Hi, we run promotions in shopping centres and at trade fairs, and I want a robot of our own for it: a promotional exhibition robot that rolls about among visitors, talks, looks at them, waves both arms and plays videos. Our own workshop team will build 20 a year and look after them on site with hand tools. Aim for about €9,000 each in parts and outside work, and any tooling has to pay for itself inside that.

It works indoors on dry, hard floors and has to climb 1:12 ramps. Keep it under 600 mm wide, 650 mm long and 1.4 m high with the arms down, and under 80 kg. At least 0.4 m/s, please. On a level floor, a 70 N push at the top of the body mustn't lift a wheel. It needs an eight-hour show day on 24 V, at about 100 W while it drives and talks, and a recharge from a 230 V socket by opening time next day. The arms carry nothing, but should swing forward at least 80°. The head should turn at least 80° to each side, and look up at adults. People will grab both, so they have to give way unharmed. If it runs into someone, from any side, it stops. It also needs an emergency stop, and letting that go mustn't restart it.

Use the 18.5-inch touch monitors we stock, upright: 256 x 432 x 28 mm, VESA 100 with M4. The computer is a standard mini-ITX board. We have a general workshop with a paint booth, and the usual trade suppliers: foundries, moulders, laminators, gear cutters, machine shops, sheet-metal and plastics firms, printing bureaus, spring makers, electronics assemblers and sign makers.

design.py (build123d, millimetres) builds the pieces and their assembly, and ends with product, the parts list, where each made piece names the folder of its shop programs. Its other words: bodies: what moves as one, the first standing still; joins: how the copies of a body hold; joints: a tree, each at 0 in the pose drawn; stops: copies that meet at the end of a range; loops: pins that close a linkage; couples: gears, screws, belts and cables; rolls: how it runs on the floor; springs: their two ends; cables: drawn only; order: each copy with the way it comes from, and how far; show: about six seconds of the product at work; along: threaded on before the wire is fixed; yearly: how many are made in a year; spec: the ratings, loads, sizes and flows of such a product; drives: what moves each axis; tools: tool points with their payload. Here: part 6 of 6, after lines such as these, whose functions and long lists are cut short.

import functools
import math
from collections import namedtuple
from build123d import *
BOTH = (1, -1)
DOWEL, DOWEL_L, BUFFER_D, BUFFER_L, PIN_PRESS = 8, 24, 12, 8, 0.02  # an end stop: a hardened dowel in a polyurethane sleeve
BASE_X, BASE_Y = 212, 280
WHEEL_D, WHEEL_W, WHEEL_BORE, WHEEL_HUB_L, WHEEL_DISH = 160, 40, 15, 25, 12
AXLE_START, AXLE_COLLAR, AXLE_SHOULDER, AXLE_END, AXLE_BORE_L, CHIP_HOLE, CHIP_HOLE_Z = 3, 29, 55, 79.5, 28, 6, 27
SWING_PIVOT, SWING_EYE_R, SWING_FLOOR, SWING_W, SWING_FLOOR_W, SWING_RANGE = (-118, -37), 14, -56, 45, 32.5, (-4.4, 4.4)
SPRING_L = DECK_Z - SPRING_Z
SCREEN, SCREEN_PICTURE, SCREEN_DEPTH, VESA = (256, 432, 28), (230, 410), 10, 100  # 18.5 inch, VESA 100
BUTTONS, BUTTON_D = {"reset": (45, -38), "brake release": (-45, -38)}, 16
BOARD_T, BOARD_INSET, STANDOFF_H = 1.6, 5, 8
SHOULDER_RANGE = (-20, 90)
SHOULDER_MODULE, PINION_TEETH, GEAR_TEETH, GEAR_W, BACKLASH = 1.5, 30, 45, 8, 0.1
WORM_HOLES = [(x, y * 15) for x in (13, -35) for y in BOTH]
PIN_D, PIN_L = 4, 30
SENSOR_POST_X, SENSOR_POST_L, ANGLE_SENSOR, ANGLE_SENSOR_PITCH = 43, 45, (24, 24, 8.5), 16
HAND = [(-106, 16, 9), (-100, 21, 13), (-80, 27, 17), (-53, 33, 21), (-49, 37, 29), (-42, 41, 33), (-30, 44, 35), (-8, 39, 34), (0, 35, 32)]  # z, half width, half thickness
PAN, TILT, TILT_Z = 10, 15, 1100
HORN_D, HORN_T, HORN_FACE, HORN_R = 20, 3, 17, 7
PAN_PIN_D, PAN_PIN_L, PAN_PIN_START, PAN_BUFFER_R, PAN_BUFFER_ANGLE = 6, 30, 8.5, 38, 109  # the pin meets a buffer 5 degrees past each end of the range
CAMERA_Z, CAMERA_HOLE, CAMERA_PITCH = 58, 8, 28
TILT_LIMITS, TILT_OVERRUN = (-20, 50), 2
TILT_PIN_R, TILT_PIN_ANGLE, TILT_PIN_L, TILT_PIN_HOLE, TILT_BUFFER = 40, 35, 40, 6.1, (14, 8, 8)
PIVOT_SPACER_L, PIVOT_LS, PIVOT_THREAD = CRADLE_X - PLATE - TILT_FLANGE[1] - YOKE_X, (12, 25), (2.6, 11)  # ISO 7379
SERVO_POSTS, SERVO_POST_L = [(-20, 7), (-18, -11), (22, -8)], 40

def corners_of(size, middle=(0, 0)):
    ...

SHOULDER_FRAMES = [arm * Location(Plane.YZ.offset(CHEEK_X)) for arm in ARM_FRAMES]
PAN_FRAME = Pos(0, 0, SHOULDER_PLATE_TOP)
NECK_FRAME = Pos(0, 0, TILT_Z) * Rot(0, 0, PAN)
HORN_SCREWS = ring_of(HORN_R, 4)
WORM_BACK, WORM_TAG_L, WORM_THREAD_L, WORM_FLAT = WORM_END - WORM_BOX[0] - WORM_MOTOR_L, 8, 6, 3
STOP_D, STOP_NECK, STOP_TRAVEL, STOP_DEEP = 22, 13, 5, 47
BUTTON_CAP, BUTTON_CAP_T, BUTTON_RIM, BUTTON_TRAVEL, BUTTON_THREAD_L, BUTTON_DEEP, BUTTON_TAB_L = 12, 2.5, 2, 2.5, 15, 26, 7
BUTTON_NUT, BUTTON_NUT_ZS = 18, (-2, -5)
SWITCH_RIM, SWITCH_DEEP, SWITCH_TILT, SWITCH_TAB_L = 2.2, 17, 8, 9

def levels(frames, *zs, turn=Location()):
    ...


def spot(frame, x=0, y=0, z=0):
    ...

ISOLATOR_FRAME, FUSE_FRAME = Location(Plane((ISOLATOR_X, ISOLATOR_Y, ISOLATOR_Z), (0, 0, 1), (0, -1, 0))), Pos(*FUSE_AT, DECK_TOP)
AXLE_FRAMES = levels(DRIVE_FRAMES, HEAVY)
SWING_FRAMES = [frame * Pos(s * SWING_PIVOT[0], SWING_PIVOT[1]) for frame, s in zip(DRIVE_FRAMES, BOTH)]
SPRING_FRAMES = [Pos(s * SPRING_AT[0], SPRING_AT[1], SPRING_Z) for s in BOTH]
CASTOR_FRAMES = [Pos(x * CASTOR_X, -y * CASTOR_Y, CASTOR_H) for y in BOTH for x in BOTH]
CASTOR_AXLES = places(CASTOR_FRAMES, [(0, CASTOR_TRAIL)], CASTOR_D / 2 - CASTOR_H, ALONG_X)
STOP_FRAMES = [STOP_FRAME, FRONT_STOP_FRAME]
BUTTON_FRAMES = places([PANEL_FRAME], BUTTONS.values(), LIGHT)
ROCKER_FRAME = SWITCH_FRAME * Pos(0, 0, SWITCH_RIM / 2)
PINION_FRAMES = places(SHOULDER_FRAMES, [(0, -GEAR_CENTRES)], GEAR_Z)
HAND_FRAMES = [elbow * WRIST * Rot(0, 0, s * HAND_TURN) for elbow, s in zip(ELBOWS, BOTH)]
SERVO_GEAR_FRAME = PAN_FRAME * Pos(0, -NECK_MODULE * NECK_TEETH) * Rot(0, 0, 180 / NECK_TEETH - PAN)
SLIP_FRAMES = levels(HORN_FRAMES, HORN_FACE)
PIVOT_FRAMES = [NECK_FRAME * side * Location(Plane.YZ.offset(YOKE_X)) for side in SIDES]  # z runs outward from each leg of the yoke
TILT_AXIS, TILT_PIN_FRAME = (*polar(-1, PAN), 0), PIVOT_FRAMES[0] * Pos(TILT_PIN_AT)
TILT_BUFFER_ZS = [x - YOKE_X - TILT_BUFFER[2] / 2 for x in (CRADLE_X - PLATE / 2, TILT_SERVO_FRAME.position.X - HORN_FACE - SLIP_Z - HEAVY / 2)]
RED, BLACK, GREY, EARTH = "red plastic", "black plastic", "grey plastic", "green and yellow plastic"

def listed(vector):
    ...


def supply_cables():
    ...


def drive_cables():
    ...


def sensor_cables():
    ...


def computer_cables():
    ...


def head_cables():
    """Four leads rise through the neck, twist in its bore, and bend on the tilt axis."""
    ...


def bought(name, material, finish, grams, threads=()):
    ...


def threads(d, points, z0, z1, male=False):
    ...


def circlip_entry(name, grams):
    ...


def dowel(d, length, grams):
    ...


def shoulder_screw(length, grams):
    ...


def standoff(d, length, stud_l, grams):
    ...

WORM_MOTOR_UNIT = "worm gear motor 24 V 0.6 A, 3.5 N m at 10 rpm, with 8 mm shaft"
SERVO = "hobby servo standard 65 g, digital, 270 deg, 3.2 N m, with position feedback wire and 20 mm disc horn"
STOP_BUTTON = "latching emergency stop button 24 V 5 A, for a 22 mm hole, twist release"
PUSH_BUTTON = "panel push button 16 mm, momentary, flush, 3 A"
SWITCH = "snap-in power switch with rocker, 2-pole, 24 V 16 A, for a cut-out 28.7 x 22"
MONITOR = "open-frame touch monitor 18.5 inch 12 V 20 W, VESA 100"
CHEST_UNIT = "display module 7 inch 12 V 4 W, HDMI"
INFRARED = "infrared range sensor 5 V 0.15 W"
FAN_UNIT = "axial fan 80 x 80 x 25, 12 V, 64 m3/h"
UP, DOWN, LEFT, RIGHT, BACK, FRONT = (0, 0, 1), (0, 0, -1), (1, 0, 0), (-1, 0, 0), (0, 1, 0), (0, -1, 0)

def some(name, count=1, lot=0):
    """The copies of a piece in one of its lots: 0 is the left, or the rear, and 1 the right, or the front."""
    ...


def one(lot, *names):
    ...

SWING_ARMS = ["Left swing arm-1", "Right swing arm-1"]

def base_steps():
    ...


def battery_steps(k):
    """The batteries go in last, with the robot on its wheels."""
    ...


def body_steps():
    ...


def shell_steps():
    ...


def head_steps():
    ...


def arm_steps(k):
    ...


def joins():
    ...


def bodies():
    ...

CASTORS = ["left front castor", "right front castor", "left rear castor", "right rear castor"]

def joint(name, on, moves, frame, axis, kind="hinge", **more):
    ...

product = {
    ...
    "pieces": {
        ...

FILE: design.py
        "Monitor": bought(MONITOR, "steel", BLACK, 2500, threads(4, corners_of((VESA, VESA)), -SCREEN[2], 8 - SCREEN[2])),
        "Monitor glass": bought(MONITOR, "glass", "#9db8c4 glass", 240),
        "Chest display": bought(CHEST_UNIT, "steel", BLACK, 220),
        "Chest glass": bought(CHEST_UNIT, "glass", "#e59a9a glass", 33),
        "Infrared sensor": bought(INFRARED, "glass epoxy", BLACK, 5),
        "Infrared lens": bought(INFRARED, "pc", "#8a5cd0 plastic", 2),
        "Board standoff": standoff(3, STANDOFF_H, 6, 1.8),
        "Computer standoff": standoff(3, STANDOFF_H, 6, 1.8),
        "Eye standoff": standoff(3, STANDOFF_H, 6, 1.8),
        "Sensor post": standoff(4, SENSOR_POST_L, 8, 16),
        "Servo post": standoff(3, SERVO_POST_L, 6, 8.8),
        "Computer": bought("mini-ITX computer 12 V 30 W, with fan cooler, memory, disk and wireless", "aluminium on glass epoxy", "dark green", 610),
        "Computer converter": bought("DC converter 24 V to 12 V 10 A", "aluminium", "aluminium", 240),
        "Servo converter": bought("DC converter 24 V to 7 V 8 A", "aluminium", "aluminium", 120),
        "Amplifier": bought("stereo amplifier 12 V 2 x 15 W", "aluminium", BLACK, 80),
        "USB hub": bought("USB hub 5 V, seven ports", "abs", BLACK, 50),
        "Stop body": bought(STOP_BUTTON, "pa6", "yellow plastic", 14, [{"male": True, "d": STOP_D, "pitch": 1.5, "from": [0, 0, -STOP_NECK], "to": [0, 0, -0.5]}]),
        "Stop head": bought(STOP_BUTTON, "pa6", RED, 14),
        "Stop nut": bought(STOP_BUTTON, "pa6", GREY, 4, [{"male": False, "d": STOP_D, "pitch": 1.5, "from": [0, 0, 0], "to": [0, 0, 6]}]),
        "Stop contacts": bought(STOP_BUTTON, "pa6", GREY, 28),
        "Button body": bought(PUSH_BUTTON, "stainless steel 304", "stainless steel", 13.7, [{"male": True, "d": BUTTON_D, "pitch": 1, "from": [0, 0, 0], "to": [0, 0, -BUTTON_THREAD_L]}]),
        "Button cap": bought(PUSH_BUTTON, "stainless steel 304", "stainless steel", 2.3),
        "Button nut": bought(PUSH_BUTTON, "nickel brass", "nickel", 2.4, [{"male": False, "d": BUTTON_D, "pitch": 1, "from": [0, 0, BUTTON_NUT_ZS[0]], "to": [0, 0, BUTTON_NUT_ZS[1]]}]),
        "Mains inlet": bought("IEC appliance inlet C14, 10 A, with fuse, screwed, 4.8 mm tabs", "pa6", BLACK, 18),
        "Switch housing": bought(SWITCH, "pa66", BLACK, 10.9),
        "Switch rocker": bought(SWITCH, "pa66", BLACK, 3.6),
        "USB socket": bought("USB A panel socket", "pvc", BLACK, 12),
        "Speaker": bought("loudspeaker 66 mm, 4 ohm 15 W", "zinc steel", BLACK, 137),
        "Fan frame": bought(FAN_UNIT, "pbt, glass-filled", BLACK, 44),
        "Fan rotor": bought(FAN_UNIT, "pbt, glass-filled", "dark grey plastic", 30),
        "Fan guard": bought("finger guard for an 80 mm fan", "pa6", BLACK, 4),
        "Cable bush": bought("push-in rubber cable bush for a 16 mm hole, bore 13", "rubber", "black rubber", 0.9),
        "Worm motor": bought(WORM_MOTOR_UNIT, "zinc alloy", "zinc alloy", 390, threads(4, WORM_HOLES, 0, -WORM_THREAD_L)),
        "Worm motor shaft": bought(WORM_MOTOR_UNIT, "steel", "steel", 19),
        "Shoulder bore circlip": circlip_entry("bore circlip DIN 472 28 x 1.2, groove 29.4 x 1.3", 1.8),
        "Shoulder shaft circlip": circlip_entry("shaft circlip DIN 471 12 x 1, groove 11.5 x 1.1", 0.5),
        "Drive pin": dowel(PIN_D, PIN_L, 2.9),
        "Arm pin": bought("slotted spring pin 8 x 24, light duty, ISO 13337", "spring steel", "blackened steel", 3.1),
        "Pan stop pin": dowel(PAN_PIN_D, PAN_PIN_L, 6.6),
        "Buffer dowel": dowel(DOWEL, DOWEL_L, 9.4),
        "Buffer": bought("polyurethane sleeve 12 x 8 x 8, 95 Shore A", "polyurethane", "black rubber", 0.6),
        "Angle magnet": bought("diametric encoder magnet in an aluminium holder 10 x 6.5, with a 6 mm spigot", "aluminium", "aluminium", 1.9),
        "Friction washer": bought("friction washer 28 x 12.2 x 2", "phenolic friction lining", "brown", 1.8),
        "Disc spring": bought("disc spring 25 x 12.2 x 0.9, pressed from 1.6 to 1.1 high for 830 N", "spring steel", "blackened steel", 2.6),
        "Angle sensor": bought("magnetic angle sensor 5 V, absolute, 12 bit", "pa6", BLACK, 9, threads(3, [(s * ANGLE_SENSOR_PITCH / 2, 0) for s in BOTH], 0, 6)),
        "Pan bearing inner": bought("ball bearing 6905 2RS, 25 x 42 x 9", "bearing steel", "steel", 15),
        "Pan bearing outer": bought("ball bearing 6905 2RS, 25 x 42 x 9", "bearing steel", "steel", 27),
        "Pan bore circlip": circlip_entry("bore circlip DIN 472 42 x 1.75, groove 44.5 x 1.85", 5.4),
        "Pan shaft circlip": circlip_entry("shaft circlip DIN 471 25 x 1.2, groove 23.9 x 1.3", 1.9),
        "Servo case": bought(SERVO, "pa6, glass-filled", BLACK, 64),
        "Servo horn": bought(SERVO, "aluminium", "aluminium", 4, threads(3, HORN_SCREWS, HORN_FACE, HORN_FACE - HORN_T)),
        "Bellows": bought("rubber bellows 43 to 33, 47 long, two folds", "rubber", "black rubber", 25),
        "Pivot screw": shoulder_screw(PIVOT_LS[0], 11.9),
        "Brake screw": shoulder_screw(PIVOT_LS[1], 17),
        "Tilt pin": shoulder_screw(TILT_PIN_L, 23),
        "Tilt buffer": bought("polyurethane sleeve 14 x 8 x 8, 95 Shore A", "polyurethane", "black rubber", 1),
        **{f"{use} washer": bought("friction washer 32 x 20.2 x 2", "phenolic friction lining", "brown", 1.8) for use in ("Slip", "Tilt")},
        "Slip spring": bought("multi-turn wave spring 28 x 20.4, with flat ends, pressed from 9.5 to 6.5 high for 180 N", "spring steel", "blackened steel", 5),
        "Tilt spring": bought("multi-turn wave spring 26 x 20.4, with flat ends, pressed from 10 to 7 high for 90 N", "spring steel", "blackened steel", 3),
        "Tilt bearing inner": bought("flanged ball bearing F698 2Z, 8 x 19 x 6", "bearing steel", "steel", 2.5),
        "Tilt bearing outer": bought("flanged ball bearing F698 2Z, 8 x 19 x 6", "bearing steel", "steel", 6),
        "Camera": bought("USB camera 1280 x 720, 5 V 1 W", "abs", BLACK, 30, threads(3, [(s * CAMERA_PITCH / 2, 0) for s in BOTH], 0, 6)),
        "Microphone": bought("electret microphone 9.7 mm, 2 V 0.5 mA", "aluminium", "aluminium", 0.6),
    },
    "bodies": bodies(),
    "joins": joins(),
    "joints": [
        *(joint(f"{side} swing", "chassis", f"{side} swing arm", frame, LEFT, range=list(SWING_RANGE)) for side, frame in zip(("left", "right"), SWING_FRAMES)),
        *(joint(f"{side} wheel", f"{side} swing arm", f"{side} wheel", frame, LEFT) for side, frame in zip(("left", "right"), levels(AXLE_FRAMES, AXLE_SHOULDER - WHEEL_DISH + WHEEL_W / 2))),
        *(joint(f"{side} shoulder", "chassis", f"{side} arm", frame, RIGHT, range=list(SHOULDER_RANGE)) for side, frame in zip(("left", "right"), SHOULDER_FRAMES)),
        *(joint(f"{side} pinion", "chassis", f"{side} pinion", frame, RIGHT) for side, frame in zip(("left", "right"), PINION_FRAMES)),
        joint("pan", "chassis", "neck", PAN_FRAME, UP, range=[-90 - PAN, 90 - PAN]),
        joint("pan pinion", "chassis", "pan pinion", SERVO_GEAR_FRAME, UP),
        joint("tilt", "neck", "head", NECK_FRAME, TILT_AXIS, range=[limit - TILT for limit in TILT_LIMITS], holds_by=["Tilt washer-1", "Tilt cradle-1"]),
        joint("tilt lever", "head", "tilt lever", SLIP_FRAMES[1], TILT_AXIS),
        *(joint(f"{name} swivel", "chassis", f"{name} fork", frame, UP) for name, frame in zip(CASTORS, CASTOR_FRAMES)),
        *(joint(name, f"{name} fork", f"{name} wheel", frame, LEFT) for name, frame in zip(CASTORS, CASTOR_AXLES)),
        *(joint(name, "chassis", name, frame, -Plane(frame).z_dir, "slide", range=[0, STOP_TRAVEL], holds_by=one(k, "Stop head", "Stop body"))
          for k, (name, frame) in enumerate(zip(("stop button", "front stop button"), STOP_FRAMES))),
        joint("isolator", "chassis", "isolator key", ISOLATOR_FRAME, FRONT, range=[0, 90], holds_by=["Isolator key-1", "Isolator-1"]),
        joint("power switch", "chassis", "rocker", ROCKER_FRAME, Plane(ROCKER_FRAME).y_dir, range=[-2 * SWITCH_TILT, 0], holds_by=["Switch rocker-1", "Switch housing-1"]),
        *(joint(name, "chassis", f"{name} button", frame, -Plane(frame).z_dir, "slide", range=[0, BUTTON_TRAVEL]) for name, frame in zip(BUTTONS, BUTTON_FRAMES)),
    ],
    "stops": [{"joint": f"{side} swing", "at": end, "between": [SWING_ARMS[k], bumper]} for k, side in enumerate(("left", "right")) for end, bumper in zip(SWING_RANGE[::-1], some("Swing bumper", 2, k))],
    "springs": [{"copy": f"Wheel spring-{k + 1}", "from": [f"{side} swing arm", listed(frame.position)], "to": ["chassis", listed(spot(frame, z=SPRING_L))]}
                for k, (side, frame) in enumerate(zip(("left", "right"), SPRING_FRAMES))],
    "loops": [{"between": ["tilt lever", "neck"], "type": "slot", "at": listed(spot(TILT_PIN_FRAME, z=TILT_BUFFER_ZS[1] + TILT_BUFFER[2] / 2)), "axis": [round(v, 6) for v in TILT_AXIS],
               "along": listed((TILT_PIN_FRAME.position - PIVOT_FRAMES[0].position) / TILT_PIN_R)}],
    "couples": [
        *({"follows": f"{side} pinion", "drive": f"{side} shoulder", "ratio": -GEAR_TEETH / PINION_TEETH, "between": one(k, "Shoulder pinion", "Shoulder gear")} for k, side in enumerate(("left", "right"))),
        {"follows": "pan pinion", "drive": "pan", "ratio": -1, "between": ["Servo gear-1", "Neck gear-1"]},
    ],
    "drives": [
        *({"joint": f"{side} wheel", "by": one(k, "Wheel motor", "Wheel motor shaft"), "rated": 8, "peak": 14, "speed": 360, "brake": True} for k, side in enumerate(("left", "right"))),
        *({"joint": f"{side} shoulder", "by": one(k, "Worm motor", "Worm motor shaft"), "rated": 4.8, "peak": 5, "speed": 40} for k, side in enumerate(("left", "right"))),
        {"joint": "pan", "by": ["Servo case-1", "Servo horn-1"], "rated": 1, "peak": 1.6, "speed": 90},
        {"joint": "tilt", "by": ["Servo case-2", "Servo horn-2"], "rated": 1.1, "peak": 1.6, "speed": 60},
    ],
    "tools": [{"on": f"Hand-{k + 1}", "at": listed(spot(frame, z=HAND[0][0])), "payload_kg": 0} for k, frame in enumerate(HAND_FRAMES)],
    "rolls": {"along": list(FRONT), "wheels": [["left wheel", "Wheel tyre-1"], ["right wheel", "Wheel tyre-2"], *([name, bodies()[f"{name} wheel"][0]] for name in CASTORS)]},
    # 230 V, T2A fuse in the inlet, one three-core lead: charger. Its case, the deck and the rear panel each have their earth.
    # 24 V, 30 A: two batteries in series, main fuse, isolator, power board; the charger feeds 4 A into the same board, also when the power switch is off.
    # 24 V control, 2 A: the power switch feeds a comparator, which closes the main relay from 24 V and opens it below 22.2 V; then 3 mA are all that the batteries give.
    # 24 V auxiliary rail, 3 A, from the main relay: the stop loop, the 5 V regulator for the sensor board (eight sonars, two infrared sensors), and the light board (four tapes; both eyes on
    #     its own 5 V, 2 A). This also measures the batteries, so that the computer parks and shuts down at 22.8 V, and reads the stop loop and each drive relay, so that a welded contact is found.
    # Stop loop: both stop buttons in series, the charger's inhibit contact, and a self-holding relay that only the reset button sets. It charges the drive rail through 22 ohm, and closes two 30 A relays in series
    #     0.2 s later. It also feeds both wheel brakes, which a MOSFET each switches; they close by their springs as soon as it opens. The release button lifts them while it is held, to push the robot.
    #     The self-holding relay's coil is fed through both conductors of the four contact strips, each on a four-core lead: a pressed strip shorts it, a broken lead opens it, and either stops the robot.
    # 24 V drive rail: 15 A to the drive board (for each wheel three MOSFET half bridges, 3.3 A rated and 6 A peak, an amplified shunt that shows a push on the flank, the Hall and encoder input and
    #     the brake's output), 5 A to the joint board (a DRV8871 limited to 1.9 A for each worm motor) and 5 A to the servo converter. What pushed wheels generate returns to the batteries through
    #     a diode, or into a 33 V clamp.
    # 7 V, 8 A, servo converter: to the joint board, and from there to each servo by a MOSFET switch, an amplified shunt and a 2 A resettable fuse; a servo that draws over 1.2 A for a second is switched off.
    #     The fourth core of its lead reports its angle, so it starts again from where it stands; after a slip it finds the head's zero on an end stop. The joint board also reads both angle sensors.
    #     While both arms stand less than 25 degrees forward, it holds 5 V on the lock lead; without that the drive board stops both wheels and keeps them standing.
    # 12 V, 10 A, computer converter (7.5 A from the main relay): back to the power board, and from there each by its own resettable fuse to computer, monitor, chest display, amplifier and fan.
    # The computer takes the camera and the microphone's screened lead, and reaches five controllers and the monitor's touch glass through the hub. On no board do two voltages share a kind of plug.
    "cables": [*supply_cables(), *drive_cables(), *sensor_cables(), *computer_cables(), *head_cables()],
    "order": [*base_steps(), *body_steps(), *shell_steps(), *head_steps(), *arm_steps(0), *arm_steps(1), *battery_steps(0), *battery_steps(1)],
    "show": [
        {"light": True, "seconds": 0.3},
        {"move": {"roll": 600, "tilt": -15, "pan": -10}, "seconds": 1.5},
        {"move": {"pan": 50, "tilt": 15, "left shoulder": 85}, "seconds": 1.6},
        {"move": {"pan": -55, "tilt": -20, "left shoulder": 20, "right shoulder": 70}, "seconds": 1.7},
        {"move": {"pan": 0, "tilt": 0, "left shoulder": 0, "right shoulder": 0}, "seconds": 1.7},
        {"move": {"roll": 0}, "seconds": 1.5},
    ],
    "spec": {
        "grams": 62000,
        # 100 W while it drives and speaks; over a show day 80 W, which takes 27 Ah of the 31 that the batteries give in 8 hours
        "size": [None, 2 * BASE_Y + 15, 1250], "volts": 24, "watts": 100, "run_hours": 8, "mates": [["Screen bracket-1", "VESA 100"]],
    },
}
